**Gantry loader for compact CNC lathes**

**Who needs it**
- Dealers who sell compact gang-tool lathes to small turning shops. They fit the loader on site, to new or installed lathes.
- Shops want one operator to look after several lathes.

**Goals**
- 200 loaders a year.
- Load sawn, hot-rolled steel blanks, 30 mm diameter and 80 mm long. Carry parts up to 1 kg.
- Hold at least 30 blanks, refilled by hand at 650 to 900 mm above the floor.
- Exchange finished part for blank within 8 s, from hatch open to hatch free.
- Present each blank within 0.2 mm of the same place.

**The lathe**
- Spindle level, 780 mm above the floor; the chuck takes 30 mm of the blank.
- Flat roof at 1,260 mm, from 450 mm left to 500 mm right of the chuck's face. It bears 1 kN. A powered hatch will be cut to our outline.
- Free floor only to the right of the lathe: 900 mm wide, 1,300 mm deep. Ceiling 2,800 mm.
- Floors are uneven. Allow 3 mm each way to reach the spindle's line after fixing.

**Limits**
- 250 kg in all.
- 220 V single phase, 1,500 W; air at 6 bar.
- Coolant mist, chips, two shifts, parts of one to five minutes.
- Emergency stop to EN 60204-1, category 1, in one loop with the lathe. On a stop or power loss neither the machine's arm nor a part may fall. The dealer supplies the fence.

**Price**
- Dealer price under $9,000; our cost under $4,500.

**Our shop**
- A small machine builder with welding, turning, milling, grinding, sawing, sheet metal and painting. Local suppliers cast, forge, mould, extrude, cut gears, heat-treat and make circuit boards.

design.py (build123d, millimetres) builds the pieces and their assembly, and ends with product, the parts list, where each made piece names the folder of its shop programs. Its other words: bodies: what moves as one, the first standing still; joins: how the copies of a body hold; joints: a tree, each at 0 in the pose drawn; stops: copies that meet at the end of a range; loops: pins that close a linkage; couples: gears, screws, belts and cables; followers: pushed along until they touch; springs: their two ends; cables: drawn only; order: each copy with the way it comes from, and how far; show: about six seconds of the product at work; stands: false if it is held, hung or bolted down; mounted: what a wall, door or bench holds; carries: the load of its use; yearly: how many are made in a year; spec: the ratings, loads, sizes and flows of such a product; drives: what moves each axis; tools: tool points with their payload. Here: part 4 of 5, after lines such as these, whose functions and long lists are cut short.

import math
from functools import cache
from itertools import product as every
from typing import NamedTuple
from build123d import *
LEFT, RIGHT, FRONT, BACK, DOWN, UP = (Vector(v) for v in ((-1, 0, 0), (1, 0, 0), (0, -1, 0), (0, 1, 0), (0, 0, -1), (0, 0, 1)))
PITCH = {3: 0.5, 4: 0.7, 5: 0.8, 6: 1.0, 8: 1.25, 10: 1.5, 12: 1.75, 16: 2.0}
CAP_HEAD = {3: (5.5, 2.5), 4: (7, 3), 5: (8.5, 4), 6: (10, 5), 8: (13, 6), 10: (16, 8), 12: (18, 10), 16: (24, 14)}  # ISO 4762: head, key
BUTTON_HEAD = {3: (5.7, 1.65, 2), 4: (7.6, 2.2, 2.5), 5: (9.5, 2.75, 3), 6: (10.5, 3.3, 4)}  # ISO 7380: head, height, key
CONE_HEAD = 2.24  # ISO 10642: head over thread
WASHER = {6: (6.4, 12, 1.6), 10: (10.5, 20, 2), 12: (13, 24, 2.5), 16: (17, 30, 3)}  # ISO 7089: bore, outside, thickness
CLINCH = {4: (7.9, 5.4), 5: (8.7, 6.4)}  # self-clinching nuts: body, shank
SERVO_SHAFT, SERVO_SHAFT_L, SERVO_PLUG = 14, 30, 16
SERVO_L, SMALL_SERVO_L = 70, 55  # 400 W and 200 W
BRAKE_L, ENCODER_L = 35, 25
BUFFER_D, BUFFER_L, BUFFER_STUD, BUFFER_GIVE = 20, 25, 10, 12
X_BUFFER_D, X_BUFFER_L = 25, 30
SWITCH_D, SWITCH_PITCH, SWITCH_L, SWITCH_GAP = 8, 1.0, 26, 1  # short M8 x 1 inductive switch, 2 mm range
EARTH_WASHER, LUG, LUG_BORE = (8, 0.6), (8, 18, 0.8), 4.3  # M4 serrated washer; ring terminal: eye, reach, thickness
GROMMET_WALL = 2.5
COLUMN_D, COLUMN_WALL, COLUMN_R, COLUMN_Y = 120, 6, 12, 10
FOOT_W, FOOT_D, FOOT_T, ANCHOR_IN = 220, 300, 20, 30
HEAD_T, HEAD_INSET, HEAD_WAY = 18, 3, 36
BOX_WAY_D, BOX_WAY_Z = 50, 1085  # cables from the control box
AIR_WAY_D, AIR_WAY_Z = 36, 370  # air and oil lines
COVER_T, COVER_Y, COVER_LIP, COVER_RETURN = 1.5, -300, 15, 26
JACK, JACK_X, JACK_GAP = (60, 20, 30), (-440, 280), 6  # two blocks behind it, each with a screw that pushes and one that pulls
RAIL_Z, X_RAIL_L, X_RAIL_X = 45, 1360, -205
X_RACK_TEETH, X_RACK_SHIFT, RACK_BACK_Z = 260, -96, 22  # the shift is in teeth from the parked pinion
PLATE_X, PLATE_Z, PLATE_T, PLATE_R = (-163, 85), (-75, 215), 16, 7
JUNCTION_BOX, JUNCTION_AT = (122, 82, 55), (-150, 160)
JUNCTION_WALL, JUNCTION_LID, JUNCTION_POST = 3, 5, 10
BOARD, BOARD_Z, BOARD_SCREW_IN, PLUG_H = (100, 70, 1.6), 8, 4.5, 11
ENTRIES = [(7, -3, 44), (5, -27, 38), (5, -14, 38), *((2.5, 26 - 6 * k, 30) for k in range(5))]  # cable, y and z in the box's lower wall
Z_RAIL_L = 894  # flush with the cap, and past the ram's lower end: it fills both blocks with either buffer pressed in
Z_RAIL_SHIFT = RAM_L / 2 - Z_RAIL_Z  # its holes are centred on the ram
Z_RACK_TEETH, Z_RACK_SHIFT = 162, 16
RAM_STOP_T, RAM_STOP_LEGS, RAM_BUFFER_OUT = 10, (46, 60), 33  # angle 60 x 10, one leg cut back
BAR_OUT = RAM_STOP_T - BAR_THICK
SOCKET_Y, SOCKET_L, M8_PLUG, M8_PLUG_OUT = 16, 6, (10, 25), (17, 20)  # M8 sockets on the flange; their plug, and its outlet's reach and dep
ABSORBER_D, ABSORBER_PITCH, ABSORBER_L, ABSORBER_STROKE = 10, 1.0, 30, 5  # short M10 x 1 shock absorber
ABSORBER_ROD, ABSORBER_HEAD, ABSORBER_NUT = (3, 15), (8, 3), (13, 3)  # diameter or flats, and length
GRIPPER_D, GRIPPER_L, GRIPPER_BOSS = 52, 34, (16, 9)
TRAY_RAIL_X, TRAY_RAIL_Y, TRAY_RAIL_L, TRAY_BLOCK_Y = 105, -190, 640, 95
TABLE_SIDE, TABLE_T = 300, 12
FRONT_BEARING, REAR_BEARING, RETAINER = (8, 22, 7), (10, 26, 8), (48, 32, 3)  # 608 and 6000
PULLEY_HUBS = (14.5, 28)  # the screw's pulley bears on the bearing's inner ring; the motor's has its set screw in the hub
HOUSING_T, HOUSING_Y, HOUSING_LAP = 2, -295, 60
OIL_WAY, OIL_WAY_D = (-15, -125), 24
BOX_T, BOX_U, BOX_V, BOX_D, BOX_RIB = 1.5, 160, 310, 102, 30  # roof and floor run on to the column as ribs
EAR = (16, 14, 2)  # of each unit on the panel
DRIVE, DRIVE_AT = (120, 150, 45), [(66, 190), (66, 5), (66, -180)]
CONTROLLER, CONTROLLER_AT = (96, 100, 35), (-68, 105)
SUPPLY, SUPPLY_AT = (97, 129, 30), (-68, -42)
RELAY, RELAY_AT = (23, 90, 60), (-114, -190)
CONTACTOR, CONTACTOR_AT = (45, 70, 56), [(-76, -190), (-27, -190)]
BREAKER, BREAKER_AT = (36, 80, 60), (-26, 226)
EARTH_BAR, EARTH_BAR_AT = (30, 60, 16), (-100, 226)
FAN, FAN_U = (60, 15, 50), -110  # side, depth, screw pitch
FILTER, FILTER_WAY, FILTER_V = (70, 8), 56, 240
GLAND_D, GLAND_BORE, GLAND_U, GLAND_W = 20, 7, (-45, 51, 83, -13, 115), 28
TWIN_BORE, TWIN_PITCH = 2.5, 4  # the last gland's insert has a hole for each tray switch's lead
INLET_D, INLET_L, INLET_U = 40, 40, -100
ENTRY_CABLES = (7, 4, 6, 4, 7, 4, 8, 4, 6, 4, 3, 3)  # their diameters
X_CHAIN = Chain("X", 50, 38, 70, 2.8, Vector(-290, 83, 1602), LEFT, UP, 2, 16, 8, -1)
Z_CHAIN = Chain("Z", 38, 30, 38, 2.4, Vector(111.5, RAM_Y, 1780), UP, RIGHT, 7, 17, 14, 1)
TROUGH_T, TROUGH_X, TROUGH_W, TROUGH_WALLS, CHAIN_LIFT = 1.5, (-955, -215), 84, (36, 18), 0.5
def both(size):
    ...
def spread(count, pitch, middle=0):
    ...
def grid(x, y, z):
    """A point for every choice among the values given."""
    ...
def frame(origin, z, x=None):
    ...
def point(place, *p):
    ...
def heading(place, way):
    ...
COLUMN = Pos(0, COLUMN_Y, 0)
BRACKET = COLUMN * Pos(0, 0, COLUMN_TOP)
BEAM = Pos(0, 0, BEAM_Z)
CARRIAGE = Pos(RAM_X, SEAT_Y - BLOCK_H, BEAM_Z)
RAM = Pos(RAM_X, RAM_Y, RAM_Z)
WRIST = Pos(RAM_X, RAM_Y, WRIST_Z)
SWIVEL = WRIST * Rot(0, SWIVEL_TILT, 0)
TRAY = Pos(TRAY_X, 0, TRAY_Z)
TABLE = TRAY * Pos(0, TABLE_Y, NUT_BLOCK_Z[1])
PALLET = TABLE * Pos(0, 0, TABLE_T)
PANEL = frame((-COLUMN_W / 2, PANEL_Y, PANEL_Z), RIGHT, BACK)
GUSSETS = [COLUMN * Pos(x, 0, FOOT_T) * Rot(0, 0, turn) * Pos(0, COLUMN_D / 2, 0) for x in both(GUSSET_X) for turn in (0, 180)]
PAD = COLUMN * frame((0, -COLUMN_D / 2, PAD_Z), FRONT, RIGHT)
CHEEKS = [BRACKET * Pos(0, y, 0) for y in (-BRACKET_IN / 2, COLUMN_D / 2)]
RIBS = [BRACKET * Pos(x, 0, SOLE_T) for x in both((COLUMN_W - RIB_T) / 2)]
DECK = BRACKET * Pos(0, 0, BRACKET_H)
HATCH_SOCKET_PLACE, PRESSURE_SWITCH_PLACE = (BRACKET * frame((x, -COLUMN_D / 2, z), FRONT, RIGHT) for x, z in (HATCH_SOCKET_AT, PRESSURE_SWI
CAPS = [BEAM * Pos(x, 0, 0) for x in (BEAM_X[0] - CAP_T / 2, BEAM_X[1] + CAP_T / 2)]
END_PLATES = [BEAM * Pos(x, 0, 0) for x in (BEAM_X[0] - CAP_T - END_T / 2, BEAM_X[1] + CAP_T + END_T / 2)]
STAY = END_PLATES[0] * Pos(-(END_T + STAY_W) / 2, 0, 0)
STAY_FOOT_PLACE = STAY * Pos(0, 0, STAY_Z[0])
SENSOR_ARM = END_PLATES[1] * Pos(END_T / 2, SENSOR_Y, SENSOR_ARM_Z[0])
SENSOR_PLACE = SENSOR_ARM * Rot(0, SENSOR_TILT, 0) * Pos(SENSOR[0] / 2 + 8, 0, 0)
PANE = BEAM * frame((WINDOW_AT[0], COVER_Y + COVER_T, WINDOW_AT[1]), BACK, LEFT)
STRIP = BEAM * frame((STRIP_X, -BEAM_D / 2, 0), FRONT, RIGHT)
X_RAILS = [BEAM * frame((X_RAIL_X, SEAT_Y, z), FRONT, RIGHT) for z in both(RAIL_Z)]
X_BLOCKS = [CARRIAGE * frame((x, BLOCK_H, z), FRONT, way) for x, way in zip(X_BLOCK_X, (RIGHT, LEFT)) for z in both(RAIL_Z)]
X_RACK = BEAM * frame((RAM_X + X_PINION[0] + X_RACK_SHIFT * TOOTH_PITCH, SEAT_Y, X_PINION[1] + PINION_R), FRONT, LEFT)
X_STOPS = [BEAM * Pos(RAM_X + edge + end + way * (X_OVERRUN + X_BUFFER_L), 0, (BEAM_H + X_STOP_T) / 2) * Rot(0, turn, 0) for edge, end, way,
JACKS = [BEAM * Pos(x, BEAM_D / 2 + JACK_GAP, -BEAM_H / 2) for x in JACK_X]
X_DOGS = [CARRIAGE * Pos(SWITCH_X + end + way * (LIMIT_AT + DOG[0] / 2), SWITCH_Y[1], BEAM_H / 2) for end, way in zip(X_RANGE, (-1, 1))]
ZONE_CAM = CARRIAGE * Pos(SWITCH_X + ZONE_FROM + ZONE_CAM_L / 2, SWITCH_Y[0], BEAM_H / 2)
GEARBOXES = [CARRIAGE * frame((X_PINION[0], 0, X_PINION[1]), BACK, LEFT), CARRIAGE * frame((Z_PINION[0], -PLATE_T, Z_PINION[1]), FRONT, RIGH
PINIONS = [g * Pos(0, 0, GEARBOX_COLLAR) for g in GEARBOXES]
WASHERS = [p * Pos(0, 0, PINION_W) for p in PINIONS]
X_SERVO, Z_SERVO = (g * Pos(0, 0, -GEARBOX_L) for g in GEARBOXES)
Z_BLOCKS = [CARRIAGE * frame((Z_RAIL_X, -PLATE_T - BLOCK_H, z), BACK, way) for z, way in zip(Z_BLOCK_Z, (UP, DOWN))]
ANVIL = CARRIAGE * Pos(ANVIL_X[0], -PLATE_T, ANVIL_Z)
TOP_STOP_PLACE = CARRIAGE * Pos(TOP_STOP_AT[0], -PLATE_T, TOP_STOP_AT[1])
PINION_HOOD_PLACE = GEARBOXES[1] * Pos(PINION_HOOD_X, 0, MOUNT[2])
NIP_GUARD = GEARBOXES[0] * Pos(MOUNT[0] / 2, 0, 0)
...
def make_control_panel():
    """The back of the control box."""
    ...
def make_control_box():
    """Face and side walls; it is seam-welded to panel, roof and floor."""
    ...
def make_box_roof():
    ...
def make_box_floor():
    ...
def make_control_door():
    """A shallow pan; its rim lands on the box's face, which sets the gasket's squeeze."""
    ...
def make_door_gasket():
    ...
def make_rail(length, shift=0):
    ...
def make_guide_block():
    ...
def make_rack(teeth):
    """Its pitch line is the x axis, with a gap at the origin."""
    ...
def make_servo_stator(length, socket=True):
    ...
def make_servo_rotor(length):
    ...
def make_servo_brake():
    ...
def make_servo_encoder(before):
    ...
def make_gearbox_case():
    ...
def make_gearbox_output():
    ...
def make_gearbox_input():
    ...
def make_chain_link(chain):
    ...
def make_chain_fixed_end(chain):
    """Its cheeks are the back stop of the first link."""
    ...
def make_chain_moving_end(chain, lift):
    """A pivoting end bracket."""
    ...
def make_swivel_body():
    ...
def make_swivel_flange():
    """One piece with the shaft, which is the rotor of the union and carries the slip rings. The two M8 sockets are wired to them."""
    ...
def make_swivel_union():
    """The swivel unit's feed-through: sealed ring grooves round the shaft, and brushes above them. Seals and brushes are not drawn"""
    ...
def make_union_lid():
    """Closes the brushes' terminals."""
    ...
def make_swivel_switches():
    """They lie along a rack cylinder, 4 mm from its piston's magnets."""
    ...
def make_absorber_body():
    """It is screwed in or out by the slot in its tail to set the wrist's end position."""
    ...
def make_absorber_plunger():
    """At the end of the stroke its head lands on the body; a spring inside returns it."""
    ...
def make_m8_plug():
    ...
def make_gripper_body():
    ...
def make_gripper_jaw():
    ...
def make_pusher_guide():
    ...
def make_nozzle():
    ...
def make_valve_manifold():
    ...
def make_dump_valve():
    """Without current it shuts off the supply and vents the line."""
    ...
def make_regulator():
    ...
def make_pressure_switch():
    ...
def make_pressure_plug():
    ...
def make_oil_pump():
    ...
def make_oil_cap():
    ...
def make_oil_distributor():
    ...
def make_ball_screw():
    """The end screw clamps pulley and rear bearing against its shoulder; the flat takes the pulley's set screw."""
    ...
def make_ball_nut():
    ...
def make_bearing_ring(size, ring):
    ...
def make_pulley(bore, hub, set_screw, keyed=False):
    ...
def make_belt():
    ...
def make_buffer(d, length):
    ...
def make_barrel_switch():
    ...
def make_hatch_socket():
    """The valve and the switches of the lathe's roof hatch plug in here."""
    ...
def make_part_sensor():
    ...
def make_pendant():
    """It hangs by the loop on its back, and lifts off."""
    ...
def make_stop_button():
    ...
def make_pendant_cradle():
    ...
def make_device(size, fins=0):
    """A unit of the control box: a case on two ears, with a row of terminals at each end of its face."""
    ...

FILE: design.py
def make_fan():
    side, depth, _ = FAN
    with BuildPart() as fan:
        flat_plate(side, side, depth, 4)
        barrel(side - 3, (0, depth), mode=CUT)
        barrel(26, (1, depth))
        with Locations((0, 0, depth / 2)), PolarLocations(20, 7), Locations(Rot(35, 0, 0)):
            Box(18, 13, 1)
        drill(FAN_THREADS)
    return fan.part


def make_air_filter():
    """A louvred frame with its mat and seal."""
    side, depth = FILTER
    with BuildPart() as air_filter:
        flat_plate(side, side, depth, 4)
        with Locations((0, 0, depth)), GridLocations(0, 8, 1, 7):
            Box(FAN[2] - 10, 5, depth / 2, align=BELOW, mode=CUT)
        drill(FILTER_HOLES)
    return air_filter.part


def make_junction_box():
    """Its corner posts take the screws outside the seal; each cable enters the lower wall by a membrane that grips it."""
    (length, width, depth), wall = JUNCTION_BOX, JUNCTION_WALL
    rim = depth - JUNCTION_LID
    with BuildPart() as box:
        flat_plate(length, width, rim, 3)
        for x, y in ((wall, JUNCTION_POST), (JUNCTION_POST, wall)):
            block(both(length / 2 - x), both(width / 2 - y), (wall, rim), CUT)
        barrel(7, (wall, BOARD_Z), [(p.X, p.Y) for p in BOARD_HOLES.at])
        for d, y, z in ENTRIES:
            barrel(d + 0.2, (0, wall), [frame((-length / 2, y, z), RIGHT)], CUT)
        drill(*JUNCTION_THREADS)
    return box.part


def make_junction_lid():
    with BuildPart() as lid:
        flat_plate(*JUNCTION_BOX[:2], JUNCTION_LID, 3, z=JUNCTION_BOX[2] - JUNCTION_LID)
        drill(JUNCTION_LID_HOLES)
    return lid.part


def make_grommet(d, wall):
    with BuildPart() as grommet:
        barrel(d + 2 * GROMMET_WALL, (-wall - GROMMET_WALL, GROMMET_WALL))
        barrel(2 * d, (-wall, 0), mode=CUT)
        barrel(d, (-wall, 0))
        barrel(d - 2 * GROMMET_WALL, (-wall - GROMMET_WALL, GROMMET_WALL), mode=CUT)
    return grommet.part


def make_earth_washer():
    with BuildPart() as washer:
        barrel(EARTH_WASHER[0], (0, EARTH_WASHER[1]))
        barrel(LUG_BORE, (0, EARTH_WASHER[1]), mode=CUT)
    return washer.part


def make_earth_lug():
    eye, reach, t = LUG
    with BuildPart() as lug:
        barrel(eye, (0, t))
        block((0, reach), both(2), (0, t))
        barrel(4, (reach / 2, reach), [frame((0, 0, 2), RIGHT)])
        barrel(LUG_BORE, (0, t), mode=CUT)
    return lug.part


def make_gland(d, ways):
    """Its rubber insert closes on each cable; the O-ring under its flange is not drawn"""
    with BuildPart() as gland:
        barrel(d, (-9, 0))
        hexagon(d + 4, (0, 5))
        barrel(d + 2, (5, 22))
        chamfer(gland.faces().sort_by(Axis.Z)[-1].edges(), 2)
        for bore, at in ways:
            barrel(bore, (-9, 22), [at], CUT)
    return gland.part


def make_mains_inlet():
    """A keyed round connector; its plug ends the conduit from the lathe."""
    with BuildPart() as inlet:
        barrel(INLET_D, (-9, 0))
        hexagon(INLET_D + 4, (0, 5))
        barrel(INLET_D + 2, (5, INLET_L))
        chamfer(inlet.faces().sort_by(Axis.Z)[-1].edges(), 3)
    return inlet.part


def make_nut(d, across_flats, height):
    with BuildPart() as nut:
        hexagon(across_flats, (0, height))
        barrel(d, (0, height), mode=CUT)
    return nut.part


def make_bar_spacer():
    with BuildPart() as spacer:
        barrel(8, (0, BAR_OUT))
        barrel(LUG_BORE, (0, BAR_OUT), mode=CUT)
    return spacer.part


# ---------------------------------------------------------------- Bought: fasteners, by their standard's name
@cache
def make_fastener(name):
    standard, size = name.split()
    d, length = [*map(int, size.lstrip("M").split("x")), 0][:2]
    with BuildPart() as part:
        if standard == "ISO4762":
            barrel(CAP_HEAD[d][0], (0, d))
            chamfer(part.faces().sort_by(Axis.Z)[-1].edges(), d / 12)
            hexagon(CAP_HEAD[d][1], (0.45 * d, d), CUT)
        elif standard == "ISO7380":
            head, height, key = BUTTON_HEAD[d]
            with BuildSketch(Plane.XZ):
                with BuildLine():
                    Polyline((0.2 * head + 0.3, height), (0, height), (0, 0), (head / 2, 0), (head / 2, 0.15 * height))
                    RadiusArc((head / 2, 0.15 * height), (0.2 * head + 0.3, height), -0.6 * head)
                make_face()
            revolve(axis=Axis.Z)
            hexagon(key, (0.4 * height, height), CUT)
        elif standard == "ISO10642":
            Cone(d / 2, CONE_HEAD * d / 2, (CONE_HEAD - 1) * d / 2, align=BELOW)
        elif standard == "ISO2338":
            barrel(d, (0, length))
            chamfer(part.edges().filter_by(GeomType.CIRCLE), d / 10)
        elif standard == "ISO4032":
            hexagon(24, (0, 14.8))
        elif standard == "ISO10511":
            flats, steel, height = {4: (7, 3.2, 5), 5: (8, 4.7, 6.2)}[d]
            hexagon(flats, (0, steel))
            barrel(flats - 0.5, (steel, height))
        elif standard == "ORING":
            Torus((d + length) / 2, length / 2)
        elif standard == "ISO7089":
            bore, outside, t = WASHER[d]
            barrel(outside, (0, t))
            barrel(bore, (0, t), mode=CUT)
        elif standard == "CLINCH":
            barrel(CLINCH[d][0], (0, 2))
            barrel(CLINCH[d][1], (-0.9, 0))
        elif standard == "STUD":
            barrel(d, (0, length))
        if standard in ("ISO4762", "ISO7380", "ISO10642", "ISO4026", "ROD"):
            barrel(d, (-length, 0))
            chamfer(part.faces().sort_by(Axis.Z)[0].edges(), min(0.12 * d, 0.6))
        if standard in ("ISO10642", "ISO4026"):
            hexagon(0.5 * d, (-0.44 * d, 0), CUT)
        if standard in ("ISO4032", "ISO10511", "CLINCH"):
            barrel(d, (-1, 15), mode=CUT)
    return part.part


# ---------------------------------------------------------------- Fasteners: the standard part, and where each copy bears
# Screws on the carriage, ram, wrist and tray slide, and those of the racks and stops, go in with medium thread locker.
def seats(holes, *places, lift=0):
    return [place * frame(p + holes.up * (lift - holes.sunk), holes.up) for place in places for p in holes.at]


ANCHOR_L = 45  # each anchor goes 125 deeper into the concrete
M6_WASHER, M10_WASHER, M12_WASHER, M16_WASHER = (WASHER[d][2] for d in (6, 10, 12, 16))
EARTH_POINTS = seats(PANEL_HOLES[2], PANEL) + seats(PLATE_HOLES[8], CARRIAGE) + seats(COLUMN_HOLES[-3], COLUMN) + seats(DOOR_STUD_HOLE, PANEL)
LUGS = [frame(point(place, 0, 0, EARTH_WASHER[1]), heading(place, UP), way) for place, way in zip(EARTH_POINTS, (UP, RIGHT, UP, UP))]
FASTENERS = {
    "Anchor stud": ("ROD M16x45", seats(ANCHOR_SLOTS, COLUMN, lift=ANCHOR_L - FOOT_T)),
    "Anchor washer": ("ISO7089 M16", seats(ANCHOR_SLOTS, COLUMN)),
    "Anchor nut": ("ISO4032 M16", seats(ANCHOR_SLOTS, COLUMN, lift=M16_WASHER)),
    "Levelling screw": ("ISO4762 M16x40", seats(LEVELLING_HOLES, COLUMN, lift=40 - FOOT_T)),
    "Levelling nut": ("ISO4032 M16", seats(LEVELLING_HOLES, COLUMN)),
    "Column dowel": ("ISO2338 10x30", seats(HEAD_HOLES[1], BRACKET, lift=-HEAD_T)),
    "Column screw": ("ISO4762 M12x35", seats(SOLE_HOLES[0], BRACKET)),
    "Beam washer": ("ISO7089 M10", seats(BEAM_SLOTS, BEAM)),
    "Beam screw": ("ISO4762 M10x20", seats(BEAM_SLOTS, BEAM, lift=M10_WASHER)),
    "Jack block screw": ("ISO4762 M6x40", seats(JACK_HOLES[0], *JACKS)),
    "Push screw": ("ISO4026 M8x30", seats(JACK_HOLES[1], *JACKS, lift=30 - JACK[1] - JACK_GAP)),
    "Pull screw": ("ISO4762 M6x35", seats(JACK_HOLES[2], *JACKS)),
    "X rail screw": ("ISO4762 M5x16", seats(rail_holes(X_RAIL_L), *X_RAILS)),
    "X rack screw": ("ISO4762 M6x16", seats(rack_holes(X_RACK_TEETH), X_RACK)),
    "X stop screw": ("ISO4762 M6x25", seats(X_STOP_SCREWS, BEAM)),
    "Dog screw": ("ISO10642 M4x12", seats(DOG_HOLES, *X_DOGS) + seats(ZONE_CAM_HOLES, ZONE_CAM)),
    "Trough screw": ("ISO7380 M5x8", seats(TROUGH_HOLES, TROUGH)),
    "Trough nut": ("CLINCH M4", seats(TROUGH_NUTS, TROUGH)),
    "X chain foot screw": ("ISO10642 M4x8", seats(chain_end_holes(X_CHAIN, -1), X_LINKS[0])),
    "End plate screw": ("ISO4762 M6x16", seats(END_PLATE_HOLES[0], END_PLATES[0]) + seats(END_PLATE_HOLES[0], END_PLATES[1] * Rot(0, 180, 0))),
    "Stay screw": ("ISO4762 M8x35", seats(STAY_HOLES, STAY)),
    "Pane stud": ("STUD M4x10", seats(STUD_HOLES, BEAM, lift=-COVER_T)),
    "Pane nut": ("ISO10511 M4", seats(PANE_HOLES, PANE)),

    "Beam cover screw": ("ISO7380 M4x6", seats(COVER_HOLES[0], BEAM) + seats(COVER_HOLES[1], BEAM)),
    "Sensor arm screw": ("ISO7380 M4x8", seats(SENSOR_ARM_HOLES[0], SENSOR_ARM)),
    "Sensor screw": ("ISO7380 M3x10", seats(SENSOR_ARM_HOLES[1], SENSOR_ARM)),
    "Bracket switch screw": ("ISO4762 M4x12", seats(HATCH_SOCKET_HOLES, HATCH_SOCKET_PLACE) + seats(PRESSURE_SWITCH_HOLES, PRESSURE_SWITCH_PLACE)),
    "Plug screw": ("ISO4762 M3x16", seats(PLUG_HOLE, PRESSURE_SWITCH_PLACE)),
    "Datum pin": ("ISO2338 6x24", [place for h in DATUM_HOLES for place in seats(h, CARRIAGE, lift=-PLATE_T)]),
    "X block screw": ("ISO4762 M5x16", seats(PLATE_HOLES[0], CARRIAGE)),
    "Z block screw": ("ISO4762 M5x16", seats(PLATE_HOLES[1], CARRIAGE)),
    "Gearbox screw": ("ISO4762 M5x12", seats(MOUNT_HOLES[0], *GEARBOXES)),
    "Mesh washer": ("ISO7089 M6", [place for h in MESH_SLOTS for place in seats(h, CARRIAGE)]),
    "Mesh screw": ("ISO4762 M6x25", [place for h in MESH_SLOTS for place in seats(h, CARRIAGE, lift=M6_WASHER)]),
    "Pinion guard screw": ("ISO7380 M4x8", seats(NIP_GUARD_HOLES, NIP_GUARD)),
    "Pinion hood screw": ("ISO7380 M4x8", seats(PINION_HOOD_HOLES, PINION_HOOD_PLACE)),
    "Pinion screw": ("ISO10642 M5x12", seats(END_WASHER_HOLE, *WASHERS)),
    "Servo screw": ("ISO4762 M5x16", seats(SERVO_HOLES, X_SERVO, Z_SERVO)),
    "Anvil screw": ("ISO4762 M8x30", seats(PLATE_HOLES[2], CARRIAGE)),
    "Top stop screw": ("ISO4762 M6x30", seats(PLATE_HOLES[7], CARRIAGE)),
    "Switch shelf screw": ("ISO4762 M4x10", seats(SHELF_HOLES[0], SWITCH_SHELF)),
    "Distributor screw": ("ISO4762 M4x25", seats(OILER_HOLES, OILER_PLACE)),
    "Chain arm screw": ("ISO4762 M5x16", seats(CHAIN_ARM_HOLES[0], CHAIN_ARM)),
    "Chain web screw": ("ISO4762 M5x12", seats(CHAIN_WEB_HOLES[0], CHAIN_WEB)),
    "X chain head screw": ("ISO10642 M4x8", seats(chain_end_holes(X_CHAIN, 1), X_LINKS[-1])),
    "Z chain foot screw": ("ISO10642 M4x8", seats(chain_end_holes(Z_CHAIN, -1), Z_LINKS[0])),
    "Manifold screw": ("ISO4762 M4x20", seats(VALVE_HOLES, VALVES_PLACE)),
    "Board screw": ("ISO7380 M3x6", seats(BOARD_HOLES, BOARD_PLACE)),
    "Junction lid screw": ("ISO7380 M4x12", seats(JUNCTION_LID_HOLES, JUNCTION)),
    "Junction box screw": ("ISO7380 M4x10", seats(CHAIN_WEB_HOLES[3], CHAIN_WEB)),
    "Carriage cover screw": ("ISO7380 M4x8", seats(HOOD_HOLES[0], CARRIAGE) + seats(HOOD_HOLES[1], CARRIAGE)),
    "Z rail screw": ("ISO4762 M5x16", seats(rail_holes(Z_RAIL_L, Z_RAIL_SHIFT), Z_RAIL)),
    "Z rack screw": ("ISO4762 M6x16", seats(rack_holes(Z_RACK_TEETH), Z_RACK)),
    "Z chain head screw": ("ISO10642 M4x10", seats(chain_end_holes(Z_CHAIN, 1), Z_LINKS[-1])),
    "Ram stop screw": ("ISO10642 M6x20", seats(RAM_STOP_HOLES[0], RAM_STOP)),
    "Ram lug screw": ("ISO4762 M6x25", seats(RAM_LUG_HOLES, RAM_LUG)),
    "Cam bar screw": ("ISO10642 M4x16", seats(CAM_BAR_HOLES, CAM_BAR) + seats(DOG_HOLES, Z_DOG)),
    "Ram cap screw": ("ISO7380 M6x12", seats(RAM_CAP_HOLES, RAM_CAP)),
    "Adapter dowel": ("ISO2338 4x16", seats(ADAPTER_HOLES[1], WRIST, lift=-10) + seats(ADAPTER_HOLES[3], WRIST, lift=-8)),
    "Adapter screw": ("ISO4762 M6x25", seats(ADAPTER_HOLES[0], WRIST)),
    "Wrist plate screw": ("ISO4762 M5x16", seats(WRIST_PLATE_HOLES[1], SWIVEL)),
    "Actuator screw": ("ISO4762 M5x16", seats(WRIST_PLATE_HOLES[0], SWIVEL)),
    "Union screw": ("ISO4762 M4x20", seats(UNION_HOLES, SWIVEL)),
    "Switch box screw": ("ISO10642 M3x8", seats(UNION_LID_HOLES, SWIVEL) + seats(SWIVEL_SWITCH_HOLES, SWIVEL)),
    "Port seal": ("ORING 3x1", [place for h in SEAL_SEATS for place in seats(h, SWIVEL, lift=-h.depth / 2)]),
    "Hub screw": ("ISO4762 M8x30", seats(HUB_HOLES[0], SWIVEL)),
    "Stop arm screw": ("ISO4762 M5x25", seats(STOP_ARM_HOLES, STOP_ARM_PLACE)),
    "Gripper screw": ("ISO4762 M4x25", seats(GRIPPER_HOLES, *GRIPPERS)),
    "Finger screw": ("ISO4762 M3x12", seats(FINGER_HOLES, *FINGERS)),
    "Tray arm washer": ("ISO7089 M12", seats(ARM_SLOTS, ARM)),
    "Tray arm screw": ("ISO4762 M12x25", seats(ARM_SLOTS, ARM, lift=M12_WASHER)),
    "Bed screw": ("ISO4762 M8x20", seats(BED_SCREW_HOLES, TRAY)),
    "Tray rail screw": ("ISO4762 M5x16", seats(rail_holes(TRAY_RAIL_L), *TRAY_RAILS)),
    "Bed dowel": ("ISO2338 5x16", [place for h in BED_DOWELS for place in seats(h, TRAY, lift=-h.depth)]),
    "Bearing plate screw": ("ISO4762 M6x16", seats(FRONT_PLATE_HOLES[0], FRONT_PLATE) + seats(REAR_PLATE_HOLES[0], REAR_PLATE_PLACE)),
    "Retainer screw": ("ISO7380 M4x10", seats(RETAINER_HOLES, SCREW)),
    "Tray servo nut": ("ISO10511 M5", [REAR_PLATE_PLACE * frame(p + FRONT * NUT_SLOTS.depth, BACK, UP) for p in NUT_SLOTS.at]),
    "Tray servo screw": ("ISO4762 M5x20", seats(SERVO_HOLES, TRAY_SERVO)),
    "Pulley screw": ("ISO10642 M5x12", seats(END_WASHER_HOLE, PULLEY_WASHER)),
    "Pulley set screw": ("ISO4026 M4x5", [seats(h, place, lift=5 - h.depth)[0] for h, place in zip(PULLEY_THREADS, PULLEYS)]),
    "Guard screw": ("ISO7380 M4x8", seats(GUARD_HOLES, GUARD_PLACE)),
    "Ball nut screw": ("ISO4762 M4x16", seats(NUT_HOLES, NUT)),
    "Screw cover screw": ("ISO7380 M4x8", seats(SCREW_COVER_HOLES[0], TRAY) + seats(SCREW_COVER_HOLES[1], TRAY)),
    "Table screw": ("ISO4762 M5x12", seats(TABLE_HOLES[0], TABLE)),
    "Nut block screw": ("ISO4762 M5x16", seats(TABLE_HOLES[1], TABLE)),
    "Pallet pin": ("ISO2338 8x24", seats(TABLE_HOLES[2], TABLE, lift=-TABLE_T)),
    "Housing screw": ("ISO7380 M6x8", seats(HOUSING_HOLES[0], HOUSING) + seats(HOUSING_HOLES[1], HOUSING)),
    "Regulator screw": ("ISO7380 M4x8", seats(HOUSING_HOLES[2], HOUSING)),
    "Pump nut": ("CLINCH M5", seats(HOUSING_HOLES[3], HOUSING)),
    "Pump screw": ("ISO4762 M5x8", seats(PUMP_HOLES, PUMP_PLACE)),
    "Pendant arm screw": ("ISO4762 M6x10", seats(PENDANT_ARM_HOLES[0], PENDANT_ARM)),
    "Cradle screw": ("ISO7380 M4x12", seats(PENDANT_ARM_HOLES[1], PENDANT_ARM)),
    "Panel screw": ("ISO7380 M6x10", seats(PANEL_HOLES[0], PANEL)),
    "Device screw": ("ISO7380 M4x6", seats(PANEL_HOLES[1], PANEL, lift=EAR[2])),
    "Earth screw": ("ISO7380 M4x6", [place * Pos(0, 0, LUG[2]) for place in LUGS[:3]]),
    "Earth stud": ("STUD M4x10", seats(DOOR_STUD_HOLE, PANEL, lift=-BOX_T)),
    "Earth nut": ("ISO10511 M4", [place * Pos(0, 0, LUG[2]) for place in LUGS[3:]]),
    "Door nut": ("CLINCH M4", seats(BOX_HOLES[0], PANEL)),
    "Fan screw": ("ISO7380 M4x16", seats(FILTER_HOLES, *FILTERS)),
    "Filter nut": ("ISO10511 M4", [place * Rot(180, 0, 0) for place in seats(FILTER_HOLES, FILTERS[1], lift=-FILTER[1] - BOX_T)]),
    "Door screw": ("ISO7380 M4x12", seats(DOOR_HOLES, PANEL)),
}
X_BUFFERS = seats(X_STOP_HOLES[1], *X_STOPS)
BUFFERS = [
    *(seats(h, NUT_BLOCK_PLACE)[0] for h in NUT_BLOCK_HOLES[3:]),
    RAM_STOP * frame((RAM_BUFFER_OUT, 0, 0), DOWN),
    *seats(TOP_STOP_HOLES[1], TOP_STOP_PLACE),
]
SWITCH_NUTS = seats(SHELF_HOLES[1], SWITCH_SHELF) + seats(ANVIL_HOLES[1], ANVIL) + seats(SADDLE_HOLES[1], SADDLE)
BAR_SPACERS = seats(CAM_BAR_HOLES, CAM_BAR, lift=-RAM_STOP_T) + seats(DOG_HOLES, Z_DOG, lift=-RAM_STOP_T)


def fasteners(name):
    standard, places = FASTENERS[name]
    return [place * make_fastener(standard) for place in places]


def copies(places, piece):
    return [place * piece for place in places]


if __name__ == "__main__":
    assembly = Compound(children=[
        COLUMN * make_foot(),  # Foot-1
        COLUMN * make_column(),  # Column-1
        *copies(GUSSETS, make_gusset()),  # Gusset
        BRACKET * make_column_head(),  # Column head-1
        PAD * make_column_pad(),  # Column pad-1
        *copies(CHEEKS, make_bracket_cheek()),  # Bracket cheek
        BRACKET * make_bracket_sole(),  # Bracket sole-1
        BRACKET * make_left_belly(),  # Left belly-1
        BRACKET * make_right_belly(),  # Right belly-1
        *copies(RIBS, make_bracket_rib()),  # Bracket rib
        DECK * make_bracket_deck(),  # Bracket deck-1
        HATCH_SOCKET_PLACE * make_hatch_socket(),  # Hatch socket-1
        PRESSURE_SWITCH_PLACE * make_pressure_switch(),  # Pressure switch-1
        PRESSURE_SWITCH_PLACE * make_pressure_plug(),  # Pressure switch plug-1
        BEAM * make_beam(),  # Beam-1
        *copies(JACKS, make_jack_block()),  # Jack block
        *copies(CAPS, make_beam_cap()),  # Beam cap
        STRIP * make_upper_strip(),  # Upper strip-1
        STRIP * make_lower_strip(),  # Lower strip-1
        *copies(X_RAILS, make_rail(X_RAIL_L)),  # X rail
        X_RACK * make_rack(X_RACK_TEETH),  # X rack-1
        *copies(X_STOPS, make_x_stop()),  # X stop
        *copies(X_BUFFERS, make_buffer(X_BUFFER_D, X_BUFFER_L)),  # X buffer
        *copies(BUFFERS, make_buffer(BUFFER_D, BUFFER_L)),  # Buffer
        *copies(X_DOGS + [Z_DOG], make_switch_dog()),  # Switch dog
        ZONE_CAM * make_zone_cam(),  # Zone cam-1

        TROUGH * make_chain_trough(),  # Chain trough-1
        *copies(END_PLATES, make_end_plate()),  # End plate
        STAY * make_stay(),  # Stay-1
        STAY_FOOT_PLACE * make_stay_foot(),  # Stay foot-1
        BEAM * make_beam_cover(),  # Beam cover-1
        PANE * make_amber_pane(),  # Amber pane-1
        SENSOR_ARM * make_sensor_arm(),  # Sensor arm-1
        SENSOR_PLACE * make_part_sensor(),  # Part sensor-1
        *copies(X_BLOCKS + Z_BLOCKS + TRAY_BLOCKS, make_guide_block()),  # Guide block
        CARRIAGE * make_carriage_plate(),  # Carriage plate-1
        *copies(GEARBOXES, make_gearbox_plate()),  # Gearbox plate
        *copies(GEARBOXES, make_gearbox_case()),  # Gearbox case
        *copies(GEARBOXES, make_gearbox_output()),  # Gearbox output
        *copies(GEARBOXES, make_gearbox_input()),  # Gearbox input
        *copies(PINIONS, make_pinion()),  # Pinion
        *copies(WASHERS + [PULLEY_WASHER], make_end_washer()),  # End washer
        NIP_GUARD * make_pinion_guard(),  # Pinion guard-1
        PINION_HOOD_PLACE * make_pinion_hood(),  # Pinion hood-1
        X_SERVO * make_servo_stator(SERVO_L),  # X servo stator-1
        X_SERVO * make_servo_rotor(SERVO_L),  # X servo rotor-1
        X_SERVO * make_servo_encoder(SERVO_L),  # X servo encoder-1
        Z_SERVO * make_servo_stator(SERVO_L, False),  # Z servo stator-1
        Z_SERVO * make_servo_rotor(SERVO_L),  # Z servo rotor-1
        Z_SERVO * make_servo_brake(),  # Z servo brake-1
        Z_SERVO * make_servo_encoder(SERVO_L + BRAKE_L),  # Z servo encoder-1
        ANVIL * make_anvil(),  # Anvil-1
        TOP_STOP_PLACE * make_top_stop(),  # Top stop-1
        SWITCH_SHELF * make_switch_shelf(),  # Switch shelf-1
        *copies(SWITCHES, make_barrel_switch()),  # Proximity switch
        *copies(SWITCH_NUTS, make_nut(SWITCH_D, 13, 4)),  # Switch nut
        OILER_PLACE * make_oil_distributor(),  # Oil distributor-1
        CHAIN_ARM * make_chain_arm(),  # Chain arm-1
        CHAIN_WEB * make_chain_web(),  # Chain web-1
        VALVES_PLACE * make_valve_manifold(),  # Valve manifold-1
        JUNCTION * make_junction_box(),  # Junction box-1
        JUNCTION * make_junction_lid(),  # Junction lid-1
        BOARD_PLACE * make_junction_board(),  # Junction board-1
        CARRIAGE * make_carriage_cover(),  # Carriage cover-1
        X_LINKS[0] * make_chain_fixed_end(X_CHAIN),  # X chain foot-1
        *copies(X_LINKS[1:-1], make_chain_link(X_CHAIN)),  # X chain link
        X_LINKS[-1] * make_chain_moving_end(X_CHAIN, CHAIN_LIFT),  # X chain head-1
        Z_LINKS[0] * make_chain_fixed_end(Z_CHAIN),  # Z chain foot-1
        *copies(Z_LINKS[1:-1], make_chain_link(Z_CHAIN)),  # Z chain link
        Z_LINKS[-1] * make_chain_moving_end(Z_CHAIN, Z_END_LIFT),  # Z chain head-1
        RAM * make_ram(),  # Ram-1
        RAM_CAP * make_ram_cap(),  # Ram cap-1
        Z_RAIL * make_rail(Z_RAIL_L, Z_RAIL_SHIFT),  # Z rail-1
        Z_RACK * make_rack(Z_RACK_TEETH),  # Z rack-1
        RAM_STOP * make_ram_stop(),  # Ram stop-1
        RAM_LUG * make_ram_lug(),  # Ram lug-1
        CAM_BAR * make_cam_bar(),  # Cam bar-1
        *copies(BAR_SPACERS, make_bar_spacer()),  # Bar spacer
        WRIST * make_wrist_adapter(),  # Wrist adapter-1
        SWIVEL * make_wrist_plate(),  # Wrist plate-1
        NOZZLE * make_nozzle(),  # Blow nozzle-1
        SWIVEL * make_swivel_body(),  # Swivel body-1
        SWIVEL * make_swivel_union(),  # Swivel union-1
        SWIVEL * make_union_lid(),  # Union lid-1
        SWIVEL * make_swivel_switches(),  # Swivel switches-1
        SWIVEL * make_swivel_flange(),  # Swivel flange-1
        SWIVEL * make_gripper_block(),  # Gripper block-1
        STOP_ARM_PLACE * make_stop_arm(),  # Stop arm-1
        *copies(ABSORBERS, make_absorber_body()),  # Absorber body
        *copies(PLUNGERS, make_absorber_plunger()),  # Absorber plunger
        *copies(ABSORBER_NUTS, make_nut(ABSORBER_D, *ABSORBER_NUT)),  # Absorber nut
        *copies(M8_PLUGS, make_m8_plug()),  # Switch plug
        *copies(GRIPPERS, make_gripper_body()),  # Gripper body
        *copies(JAWS, make_gripper_jaw()),  # Gripper jaw
        *copies(FINGERS, make_finger()),  # Finger
        STAR * make_pusher_star(),  # Pusher star-1
        GRIPPERS[0] * Pos(0, 0, GRIPPER_L) * make_pusher_spring(),  # Pusher spring-1
        *copies(seats(GRIPPER_THREADS, GRIPPERS[0]), make_pusher_guide()),  # Pusher guide
        ARM * make_tray_arm(),  # Tray arm-1
        SADDLE * make_tray_saddle(),  # Tray saddle-1
        *copies(TRAY_RIBS, make_tray_rib()),  # Tray rib
        TRAY * make_tray_bed(),  # Tray bed-1
        *copies(TRAY_RAILS, make_rail(TRAY_RAIL_L)),  # Tray rail
        FRONT_PLATE * make_front_bearing_plate(),  # Front bearing plate-1
        REAR_PLATE_PLACE * make_rear_bearing_plate(),  # Rear bearing plate-1
        BEARINGS[0] * make_bearing_ring(FRONT_BEARING, "inner"),  # Front bearing inner-1
        BEARINGS[0] * make_bearing_ring(FRONT_BEARING, "outer"),  # Front bearing outer-1
        BEARINGS[1] * make_bearing_ring(REAR_BEARING, "inner"),  # Rear bearing inner-1
        BEARINGS[1] * make_bearing_ring(REAR_BEARING, "outer"),  # Rear bearing outer-1
        SCREW * make_bearing_retainer(),  # Bearing retainer-1
        SCREW * make_ball_screw(),  # Ball screw-1
        NUT * make_ball_nut(),  # Ball nut-1
        NUT_BLOCK_PLACE * make_nut_block(),  # Nut block-1
        TRAY * make_screw_cover(),  # Screw cover-1
        TRAY_SERVO * make_servo_stator(SMALL_SERVO_L),  # Tray servo stator-1
        TRAY_SERVO * make_servo_rotor(SMALL_SERVO_L),  # Tray servo rotor-1
        TRAY_SERVO * make_servo_encoder(SMALL_SERVO_L),  # Tray servo encoder-1
        PULLEYS[0] * make_pulley(REAR_BEARING[0], PULLEY_HUBS[0], PULLEY_THREADS[0]),  # Screw pulley-1
        PULLEYS[1] * make_pulley(SERVO_SHAFT, PULLEY_HUBS[1], PULLEY_THREADS[1], keyed=True),  # Motor pulley-1
        BELT * make_belt(),  # Belt-1
        GUARD_PLACE * make_belt_guard(),  # Belt guard-1
        TABLE * make_tray_table(),  # Tray table-1
        PALLET * make_pallet(),  # Pallet-1
        HOUSING * make_air_housing(),  # Air housing-1
        REGULATOR_PLACE * make_regulator(),  # Filter regulator-1
        DUMP_VALVE * make_dump_valve(),  # Dump valve-1
        PUMP_PLACE * make_oil_pump(),  # Oil pump-1
        PUMP_PLACE * make_oil_cap(),  # Oil pump cap-1
        PENDANT_ARM * make_pendant_arm(),  # Pendant arm-1
        CRADLE_PLACE * make_pendant_cradle(),  # Pendant cradle-1
        PENDANT_PLACE * make_pendant(),  # Pendant-1
        PENDANT_PLACE * make_stop_button(),  # Stop button-1
        PANEL * make_control_panel(),  # Control panel-1
        *copies([PANEL * Pos(at) for at in DRIVE_AT], make_device(DRIVE, 11)),  # Servo drive
        PANEL * Pos(CONTROLLER_AT) * make_device(CONTROLLER),  # Motion controller-1
        PANEL * Pos(SUPPLY_AT) * make_device(SUPPLY),  # Power supply-1
        PANEL * Pos(RELAY_AT) * make_device(RELAY),  # Safety relay-1
        *copies([PANEL * Pos(at) for at in CONTACTOR_AT], make_device(CONTACTOR)),  # Contactor
        PANEL * Pos(BREAKER_AT) * make_device(BREAKER),  # Breaker-1
        PANEL * Pos(EARTH_BAR_AT) * make_device(EARTH_BAR),  # Earth bar-1
        PANEL * make_control_box(),  # Control box-1
        PANEL * make_box_roof(),  # Box roof-1
        PANEL * make_box_floor(),  # Box floor-1
        PANEL * make_control_door(),  # Control door-1
        PANEL * make_door_gasket(),  # Door gasket-1
        FAN_PLACE * make_fan(),  # Fan-1
        *copies(FILTERS, make_air_filter()),  # Air filter
        *copies(GLANDS[:-1], make_gland(GLAND_D, [(GLAND_BORE, Vector())])),  # Cable gland
        GLANDS[-1] * make_gland(GLAND_D, [(TWIN_BORE, at) for at in grid(spread(2, TWIN_PITCH), 0, 0)]),  # Twin gland-1
        *copies([g * frame((0, 0, -BOX_T), DOWN) for g in GLANDS], make_nut(GLAND_D, GLAND_D + 6, 6)),  # Gland nut
        *copies(EARTH_POINTS, make_earth_washer()),  # Earth lock washer
        *copies(LUGS, make_earth_lug()),  # Earth lug
        seats(COLUMN_HOLES[-2], COLUMN)[0] * make_grommet(BOX_WAY_D, COLUMN_WALL),  # Cable grommet-1
        seats(COLUMN_HOLES[-1], COLUMN)[0] * make_grommet(AIR_WAY_D, COLUMN_WALL),  # Air line grommet-1
        seats(HOUSING_HOLES[-1], HOUSING)[0] * make_grommet(OIL_WAY_D, HOUSING_T),  # Oil line grommet-1
        INLET * make_mains_inlet(),  # Mains inlet-1
        INLET * frame((0, 0, -BOX_T), DOWN) * make_nut(INLET_D, INLET_D + 6, 6),  # Inlet nut-1
        ENTRY * make_gland(BOX_WAY_D, zip(ENTRY_CABLES, RISERS)),  # Cable entry-1
        ENTRY * frame((0, 0, -BOX_T), DOWN) * make_nut(BOX_WAY_D, BOX_WAY_D + 6, 6),  # Entry nut-1
        *fasteners("Anchor stud"),  # Anchor stud
        *fasteners("Anchor washer"),  # Anchor washer
        *fasteners("Anchor nut"),  # Anchor nut
        *fasteners("Levelling screw"),  # Levelling screw
        *fasteners("Levelling nut"),  # Levelling nut
        *fasteners("Column dowel"),  # Column dowel
        *fasteners("Column screw"),  # Column screw
        *fasteners("Beam washer"),  # Beam washer
        *fasteners("Beam screw"),  # Beam screw
        *fasteners("Jack block screw"),  # Jack block screw
        *fasteners("Push screw"),  # Push screw
        *fasteners("Pull screw"),  # Pull screw
        *fasteners("X rail screw"),  # X rail screw
        *fasteners("X rack screw"),  # X rack screw
        *fasteners("X stop screw"),  # X stop screw
        *fasteners("Dog screw"),  # Dog screw
        *fasteners("Trough screw"),  # Trough screw
        *fasteners("Trough nut"),  # Trough nut
        *fasteners("X chain foot screw"),  # X chain foot screw
        *fasteners("End plate screw"),  # End plate screw
        *fasteners("Stay screw"),  # Stay screw
        *fasteners("Pane stud"),  # Pane stud
        *fasteners("Pane nut"),  # Pane nut
        *fasteners("Beam cover screw"),  # Beam cover screw
        *fasteners("Sensor arm screw"),  # Sensor arm screw
        *fasteners("Sensor screw"),  # Sensor screw
        *fasteners("Bracket switch screw"),  # Bracket switch screw
        *fasteners("Plug screw"),  # Plug screw
        *fasteners("Datum pin"),  # Datum pin
        *fasteners("X block screw"),  # X block screw
        *fasteners("Z block screw"),  # Z block screw
        *fasteners("Gearbox screw"),  # Gearbox screw
        *fasteners("Mesh washer"),  # Mesh washer
        *fasteners("Mesh screw"),  # Mesh screw
        *fasteners("Pinion guard screw"),  # Pinion guard screw
        *fasteners("Pinion hood screw"),  # Pinion hood screw
        *fasteners("Pinion screw"),  # Pinion screw
        *fasteners("Servo screw"),  # Servo screw
        *fasteners("Anvil screw"),  # Anvil screw
        *fasteners("Top stop screw"),  # Top stop screw
        *fasteners("Switch shelf screw"),  # Switch shelf screw
        *fasteners("Distributor screw"),  # Distributor screw
        *fasteners("Chain arm screw"),  # Chain arm screw
        *fasteners("Chain web screw"),  # Chain web screw
        *fasteners("X chain head screw"),  # X chain head screw
        *fasteners("Z chain foot screw"),  # Z chain foot screw
        *fasteners("Manifold screw"),  # Manifold screw
        *fasteners("Board screw"),  # Board screw
        *fasteners("Junction lid screw"),  # Junction lid screw
        *fasteners("Junction box screw"),  # Junction box screw
        *fasteners("Carriage cover screw"),  # Carriage cover screw
        *fasteners("Z rail screw"),  # Z rail screw
        *fasteners("Z rack screw"),  # Z rack screw
        *fasteners("Z chain head screw"),  # Z chain head screw
        *fasteners("Ram stop screw"),  # Ram stop screw
        *fasteners("Ram lug screw"),  # Ram lug screw
        *fasteners("Cam bar screw"),  # Cam bar screw
        *fasteners("Ram cap screw"),  # Ram cap screw
        *fasteners("Adapter dowel"),  # Adapter dowel
        *fasteners("Adapter screw"),  # Adapter screw
        *fasteners("Wrist plate screw"),  # Wrist plate screw
        *fasteners("Actuator screw"),  # Actuator screw
        *fasteners("Union screw"),  # Union screw
        *fasteners("Switch box screw"),  # Switch box screw
        *fasteners("Port seal"),  # Port seal
        *fasteners("Hub screw"),  # Hub screw
        *fasteners("Stop arm screw"),  # Stop arm screw
        *fasteners("Gripper screw"),  # Gripper screw
        *fasteners("Finger screw"),  # Finger screw
        *fasteners("Tray arm washer"),  # Tray arm washer
        *fasteners("Tray arm screw"),  # Tray arm screw
        *fasteners("Bed screw"),  # Bed screw
        *fasteners("Tray rail screw"),  # Tray rail screw
        *fasteners("Bed dowel"),  # Bed dowel
        *fasteners("Bearing plate screw"),  # Bearing plate screw
        *fasteners("Retainer screw"),  # Retainer screw
        *fasteners("Tray servo nut"),  # Tray servo nut
        *fasteners("Tray servo screw"),  # Tray servo screw
        *fasteners("Pulley screw"),  # Pulley screw
        *fasteners("Pulley set screw"),  # Pulley set screw
        *fasteners("Guard screw"),  # Guard screw
        *fasteners("Ball nut screw"),  # Ball nut screw
        *fasteners("Screw cover screw"),  # Screw cover screw
        *fasteners("Table screw"),  # Table screw
        *fasteners("Nut block screw"),  # Nut block screw
        *fasteners("Pallet pin"),  # Pallet pin
        *fasteners("Housing screw"),  # Housing screw
        *fasteners("Regulator screw"),  # Regulator screw
        *fasteners("Pump nut"),  # Pump nut
        *fasteners("Pump screw"),  # Pump screw
        *fasteners("Pendant arm screw"),  # Pendant arm screw
        *fasteners("Cradle screw"),  # Cradle screw
        *fasteners("Panel screw"),  # Panel screw
        *fasteners("Device screw"),  # Device screw
        *fasteners("Earth screw"),  # Earth screw
        *fasteners("Earth stud"),  # Earth stud
        *fasteners("Earth nut"),  # Earth nut
        *fasteners("Door nut"),  # Door nut
        *fasteners("Fan screw"),  # Fan screw
        *fasteners("Filter nut"),  # Filter nut
        *fasteners("Door screw"),  # Door screw
    ])


# ---------------------------------------------------------------- The product
def each(name, first=1, last=None):
    """The names of a run of copies; of a fastener, all of them unless a last is given."""
    return [f"{name}-{k}" for k in range(first, (last or len(FASTENERS[name][1])) + 1)]


def group_of(*names):
    """Copies by name; a fastener's bare name stands for all its copies."""
    return [copy for name in names for copy in (name if isinstance(name, list) else each(name) if name in FASTENERS else [name])]


def made(name, material, finish, **more):
    return {name: {"folder": name.lower().replace(" ", "_"), "material": material, "finish": finish, **more}}


def bought(name, what, material, finish, grams, threads=()):
    return {name: {"bought": what, "material": material, "finish": finish, "grams": grams, **({"threads": list(threads)} if threads else {})}}


def female(*patterns):
    return [{"male": False, "d": h.d, "pitch": h.pitch, "from": p, "to": p - h.up * h.depth} for h in patterns for p in h.at]


def thread(male, d, z0, z1, pitch=0):
    return [{"male": male, "d": d, "pitch": pitch or PITCH[d], "from": (0, 0, z0), "to": (0, 0, z1)}]


STEEL, STRONG_STEEL, SHEET, ALUMINIUM = "mild steel S235", "structural steel S355", "steel DC01", "aluminium 6061-T6"
WHITE, GREY, DARK, BRIGHT, BLACK = "#dfe6e6 paint", "#4f6068 paint", "#2c373a paint", "aluminium", "black plastic"
X_MOTOR = "AC servo motor, 60 mm flange, 220 V 2.8 A 400 W, 1.27 N m, 3000 rpm, 17-bit absolute encoder"
Z_MOTOR = X_MOTOR + ", spring-applied brake 24 V 1.3 N m"
TRAY_MOTOR = "AC servo motor, 60 mm flange, 220 V 1.6 A 200 W, 0.64 N m, 3000 rpm, 17-bit absolute encoder"

GEARBOX = "planetary gearbox, size 60, 5:1, 5 arcmin, with bearings and lip seal"
ACTUATOR = "twin-rack air rotary actuator, 20 mm bore, 190 degrees, 2.2 N m at 6 bar, with dampers, and a feed-through for four air lines and two M8 sockets"
ABSORBER = "hydraulic shock absorber M10 x 1, 5 mm stroke, 3 J, 10 kJ an hour, self-compensating from 7 to 40 kg, with return spring, steel head and fixed stop"
GRIPPER = "three-jaw air gripper with a double-acting cylinder of 32 mm bore, 4 mm a jaw, 100 N a jaw at 6 bar, with retaining spring and two magnetic switches"
BALL_SCREW, TEACH = "ball screw 12 x 10 with flanged nut, ends machined", "teach pendant 24 V with two-channel emergency stop button"
OIL_PUMP = "lubrication pump 24 V 12 W, 0.5 litre"
JUNCTION_CASE = "junction box IP66, 122 x 82 x 55, with sealed lid and membrane entries"

PIECES = {}
for entry in [
    *(made(n, STEEL, WHITE) for n in ("Foot", "Column", "Gusset", "Column head", "Column pad", "Bracket cheek", "Bracket sole", "Left belly", "Right belly", "Bracket rib", "Bracket deck")),
    *(made(n, STEEL, WHITE) for n in ("Beam", "Beam cap", "Upper strip", "Lower strip", "End plate", "Stay", "Stay foot", "Switch shelf", "Chain arm", "Chain web", "Pendant arm", "Sensor arm", "Control panel")),
    *(made(n, SHEET, WHITE) for n in ("Beam cover", "Carriage cover", "Chain trough", "Pinion guard", "Pinion hood", "Ram cap", "Control box", "Box roof", "Box floor", "Control door")),
    *(made(n, STEEL, DARK) for n in ("Tray arm", "Tray saddle", "Tray rib")),
    *(made(n, STEEL, "blackened steel") for n in ("X stop", "Switch dog", "Zone cam", "Cam bar", "Top stop", "Ram lug", "Jack block", "Nut block", "Bearing retainer")),
    made("Anvil", STRONG_STEEL, "blackened steel"),
    *(made(n, ALUMINIUM, BRIGHT) for n in ("Carriage plate", "Gearbox plate", "Wrist adapter", "Wrist plate", "Gripper block", "Tray bed", "Tray table", "Front bearing plate")),
    made("Rear bearing plate", ALUMINIUM, "black anodised aluminium"),
    made("Ram", "aluminium 6063-T6", WHITE),
    made("Ram stop", STRONG_STEEL, "zinc steel", threads=female(RAM_STOP_HOLES[1])),
    made("End washer", "free-cutting steel 11SMnPb30", "blackened steel"),
    made("Pinion", "case-hardening steel 16MnCr5", "steel"),
    *(made(n, "alloy steel 42CrMo4", "blackened steel") for n in ("Finger", "Stop arm")),
    made("Pusher star", ALUMINIUM, BRIGHT),
    made("Pusher spring", "spring steel", "steel"),
    made("Amber pane", "acrylic", "#a88a45 plastic"),
    made("Pallet", "acetal (POM)", "#27302f plastic"),
    made("Belt guard", SHEET, DARK),
    made("Screw cover", "stainless steel 304", "stainless steel"),
    made("Door gasket", "foam", "black rubber"),
    made("Air housing", SHEET, GREY),
    made("Junction board", "FR4", "green"),
    *(bought(n, f"ball guide rail, size 20, {length} long", "steel", "steel", round(2.2 * length)) for n, length in (("X rail", X_RAIL_L), ("Z rail", Z_RAIL_L), ("Tray rail", TRAY_RAIL_L))),
    bought("Guide block", "ball guide block, size 20, light preload, with wipers and lubrication elbow", "steel", "steel", 300, female(BLOCK_THREADS)),
    *(bought(n, f"hardened and ground rack, module 1.5, 17 x 17, {teeth} teeth", "steel", "blackened steel", round(9.4 * teeth)) for n, teeth in (("X rack", X_RACK_TEETH), ("Z rack", Z_RACK_TEETH))),
    bought("Gearbox case", GEARBOX, "aluminium", BRIGHT, 650, female(*GEARBOX_THREADS)),
    bought("Gearbox output", GEARBOX, "steel", "steel", 300, female(SHAFT_THREAD)),
    bought("Gearbox input", GEARBOX, "steel", "steel", 120),
    *(bought(f"{axis} servo stator", what, "aluminium", "black paint", grams) for axis, what, grams in (("X", X_MOTOR, 850), ("Z", Z_MOTOR, 850), ("Tray", TRAY_MOTOR, 580))),
    *(bought(f"{axis} servo rotor", what, "steel", "steel", grams) for axis, what, grams in (("X", X_MOTOR, 320), ("Z", Z_MOTOR, 320), ("Tray", TRAY_MOTOR, 230))),
    *(bought(f"{axis} servo encoder", what, "PBT-GF30", BLACK, 90) for axis, what in (("X", X_MOTOR), ("Z", Z_MOTOR), ("Tray", TRAY_MOTOR))),
    bought("Z servo brake", Z_MOTOR, "steel", "black paint", 420),
    bought("Buffer", "polyurethane buffer 20 x 25, 90 Shore A, 20 J, on an M6 steel stud", "polyurethane", "black rubber", 13, thread(True, 6, 0, -BUFFER_STUD)),
    bought("X buffer", "polyurethane buffer 25 x 30, 90 Shore A, 35 J, on an M6 steel stud", "polyurethane", "black rubber", 21, thread(True, 6, 0, -BUFFER_STUD)),
    *(bought(f"{c.name} chain link", f"energy chain link, pitch {c.pitch}, {c.width} x {c.height}", "PA6-GF30", "#2b3030 plastic", grams) for c, grams in ((X_CHAIN, 42), (Z_CHAIN, 16))),
    *(bought(f"{c.name} chain {end}", f"energy chain end bracket with {kind} and cable clamp, {c.width} x {c.height}", "PA6-GF30", "#2b3030 plastic", grams) for c, grams in ((X_CHAIN, 25), (Z_CHAIN, 12)) for end, kind in (("foot", "pins"), ("head", "eyes"))),
    bought("Swivel body", ACTUATOR, "aluminium", BRIGHT, 560, female(SWIVEL_THREADS, UNION_SEAT, SWIVEL_SWITCH_THREADS)),
    bought("Swivel flange", ACTUATOR, "steel", "steel", 290, female(FLANGE_THREAD) + [{"male": True, "d": SWITCH_D, "pitch": SWITCH_PITCH, "from": s.position, "to": point(s, 0, 0, SOCKET_L)} for s in SOCKETS]),
    bought("Swivel union", ACTUATOR, "aluminium", "black paint", 330, female(UNION_THREADS)),
    bought("Union lid", ACTUATOR, "PBT-GF30", "light grey plastic", 5),
    bought("Absorber body", ABSORBER, "steel", "blackened steel", 14, thread(True, ABSORBER_D, 0, -ABSORBER_L, ABSORBER_PITCH)),
    bought("Absorber plunger", ABSORBER, "steel", "steel", 2),
    bought("Absorber nut", "thin lock nut M10 x 1", "steel", "blackened steel", 2, thread(False, ABSORBER_D, 0, ABSORBER_NUT[1], ABSORBER_PITCH)),
    bought("Switch plug", "angled plug M8, four poles, keyed, for two switch leads", "PBT-GF30", BLACK, 6, thread(False, SWITCH_D, 0, SOCKET_L, SWITCH_PITCH)),
    bought("Swivel switches", "twin magnetic position switch 24 V PNP", "PBT-GF30", "light grey plastic", 10),
    bought("Gripper body", GRIPPER, "aluminium", BRIGHT, 200, female(GRIPPER_THREADS)),
    bought("Gripper jaw", GRIPPER, "steel", "blackened steel", 18, female(JAW_THREADS)),
    bought("Pusher guide", "shoulder screw 4 x 15, M3", "steel", "steel", 3, thread(True, 3, 0, -5)),
    bought("Blow nozzle", "elbow blow nozzle M5 for 4 mm tube", "brass", "nickel", 8, thread(True, 5, 0, -WRIST_PLATE_T)),
    bought("Valve manifold", "manifold with three two-coil 5/3 air valves, closed centre, and one 3/2, 24 V 1 W, with exhaust throttles and silencers", "aluminium", BRIGHT, 440),
    bought("Filter regulator", "modular air filter-regulator G1/4 with shut-off, set to 6 bar", "aluminium", "light grey paint", 200, female(REGULATOR_THREADS)),
    bought("Dump valve", "modular solenoid dump valve G1/4, 24 V 3 W, with silencer and sealed coupling", "aluminium", "light grey paint", 200, female(REGULATOR_THREADS)),
    bought("Pressure switch", "slim air pressure switch 24 V, 1 to 10 bar", "PBT-GF30", "#9aa0a0 plastic", 120, female(PLUG_THREAD)),
    bought("Pressure switch plug", "screw-held plug for the pressure switch", "PBT-GF30", BLACK, 20),
    bought("Oil pump", OIL_PUMP, "aluminium", "#d9a514 paint", 1300),
    bought("Oil pump cap", OIL_PUMP, "PP", BLACK, 8),
    bought("Oil distributor", "metering oil distributor, eight outlets for 4 mm lines", "brass", "brass", 120),
    bought("Ball screw", BALL_SCREW, "steel", "steel", 630, female(SCREW_END_THREAD)),
    bought("Ball nut", BALL_SCREW, "steel", "steel", 110),
    bought("Screw pulley", "timing pulley HTD 5M, 20 teeth, bore 10", "aluminium", BRIGHT, 30, female(PULLEY_THREADS[0])),
    bought("Motor pulley", "timing pulley HTD 5M, 20 teeth, bore 14 with keyway and hub", "aluminium", BRIGHT, 34, female(PULLEY_THREADS[1])),
    bought("Belt", "timing belt HTD 375-5M-10", "rubber", "black rubber", 15),
    *({f"{end} bearing {ring}": {"bought": f"BEARING {size}"}} for end, size in (("Front", 608), ("Rear", 6000)) for ring in ("inner", "outer")),
    bought("Proximity switch", "inductive proximity switch M8 x 1, 2 mm range, 24 V PNP", "brass", "nickel", 12, thread(True, SWITCH_D, 0, SWITCH_L, SWITCH_PITCH)),
    bought("Switch nut", "thin lock nut M8 x 1", "brass", "nickel", 3, thread(False, SWITCH_D, 0, 4, SWITCH_PITCH)),
    bought("Hatch socket", "sealed socket box 40 x 44, eight poles, 24 V", "PBT-GF30", "#6f7a78 plastic", 110),
    bought("Part sensor", "laser distance sensor 24 V, 1 m", "PBT-GF30", BLACK, 90, female(SENSOR_THREADS)),
    bought("Bar spacer", "spacer sleeve 8 x 4, for M4", "steel", "zinc steel", 1),
    bought("Junction box", JUNCTION_CASE, "PC", "light grey plastic", 120, female(*JUNCTION_THREADS)),
    bought("Junction lid", JUNCTION_CASE, "PC", "light grey plastic", 45),
    bought("Pendant", TEACH, "ABS", "#39413f plastic", 650),
    bought("Stop button", TEACH, "PA6", "#8c1d18 plastic", 25),
    bought("Pendant cradle", "wall hook for a teach pendant", "ABS", BLACK, 60, female(CRADLE_THREADS)),
    bought("Servo drive", "AC servo drive 220 V 400 W, 2.8 A, 9 A peak, with built-in braking resistor 100 ohm 40 W, brake output and safe torque off", "aluminium", "dark grey plastic", 800),
    bought("Motion controller", "three-axis motion controller 24 V, 24 inputs, 16 outputs", "PC-ABS V0", "light grey plastic", 350),
    bought("Power supply", "power supply 220 V to 24 V 4.5 A, fused", "aluminium", BRIGHT, 340),
    bought("Safety relay", "two-channel emergency stop relay 24 V, with feedback loop, instant and delayed contacts", "PA6 V0", "yellow plastic", 200),
    bought("Contactor", "contactor 12 A with mirror contact, coil 24 V", "PA6 V0", "light grey plastic", 330),
    bought("Breaker", "two-pole circuit breaker 10 A, 230 V", "PA6 V0", "white plastic", 220),
    bought("Fan", "fan 60 x 15, 24 V 2 W, with thermostat", "PBT-GF30", BLACK, 45, female(FAN_THREADS)),
    bought("Air filter", "louvred filter IP54 for a 60 mm fan", "ABS", "light grey plastic", 30),
    bought("Cable gland", "cable gland M20 x 1.5", "PA6", BLACK, 12, thread(True, GLAND_D, 0, -9, 1.5)),
    bought("Twin gland", "cable gland M20 x 1.5 with a sealing insert for two cables of 2.5", "PA6", BLACK, 13, thread(True, GLAND_D, 0, -9, 1.5)),
    bought("Gland nut", "gland lock nut M20 x 1.5", "PA6", BLACK, 3, thread(False, GLAND_D, 0, 6, 1.5)),
    bought("Earth bar", "earth terminal bar, eight ways", "brass", "brass", 120),
    bought("Earth lock washer", "serrated lock washer M4", "steel", "zinc steel", 0.15),
    bought("Earth lug", "ring terminal M4 for 2.5 mm2", "copper", "tin", 1),
    *(bought(f"{n} grommet", f"rubber grommet for a hole of {d}", "rubber", "black rubber", grams) for n, d, grams in (("Cable", BOX_WAY_D, 7), ("Air line", AIR_WAY_D, 5), ("Oil line", OIL_WAY_D, 2))),
    bought("Mains inlet", "mains inlet M40 with its plug, 230 V 16 A, and twelve contacts to the lathe", "PA6", BLACK, 110, thread(True, INLET_D, 0, -9, 1.5)),
    bought("Inlet nut", "lock nut M40 x 1.5", "PA6", BLACK, 8, thread(False, INLET_D, 0, 6, 1.5)),
    bought("Cable entry", "cable gland M50 x 1.5 with a split sealing insert for twelve cables", "PA6", BLACK, 60, thread(True, BOX_WAY_D, 0, -9, 1.5)),
    bought("Entry nut", "lock nut M50 x 1.5", "PA6", BLACK, 10, thread(False, BOX_WAY_D, 0, 6, 1.5)),
    *({name: {"bought": standard}} for name, (standard, _) in FASTENERS.items()),
]:
    PIECES.update(entry)

# ---------------------------------------------------------------- What moves, and how
JAW_NAMES = [f"jaw {gripper}{k}" for gripper in "AB" for k in (1, 2, 3)]
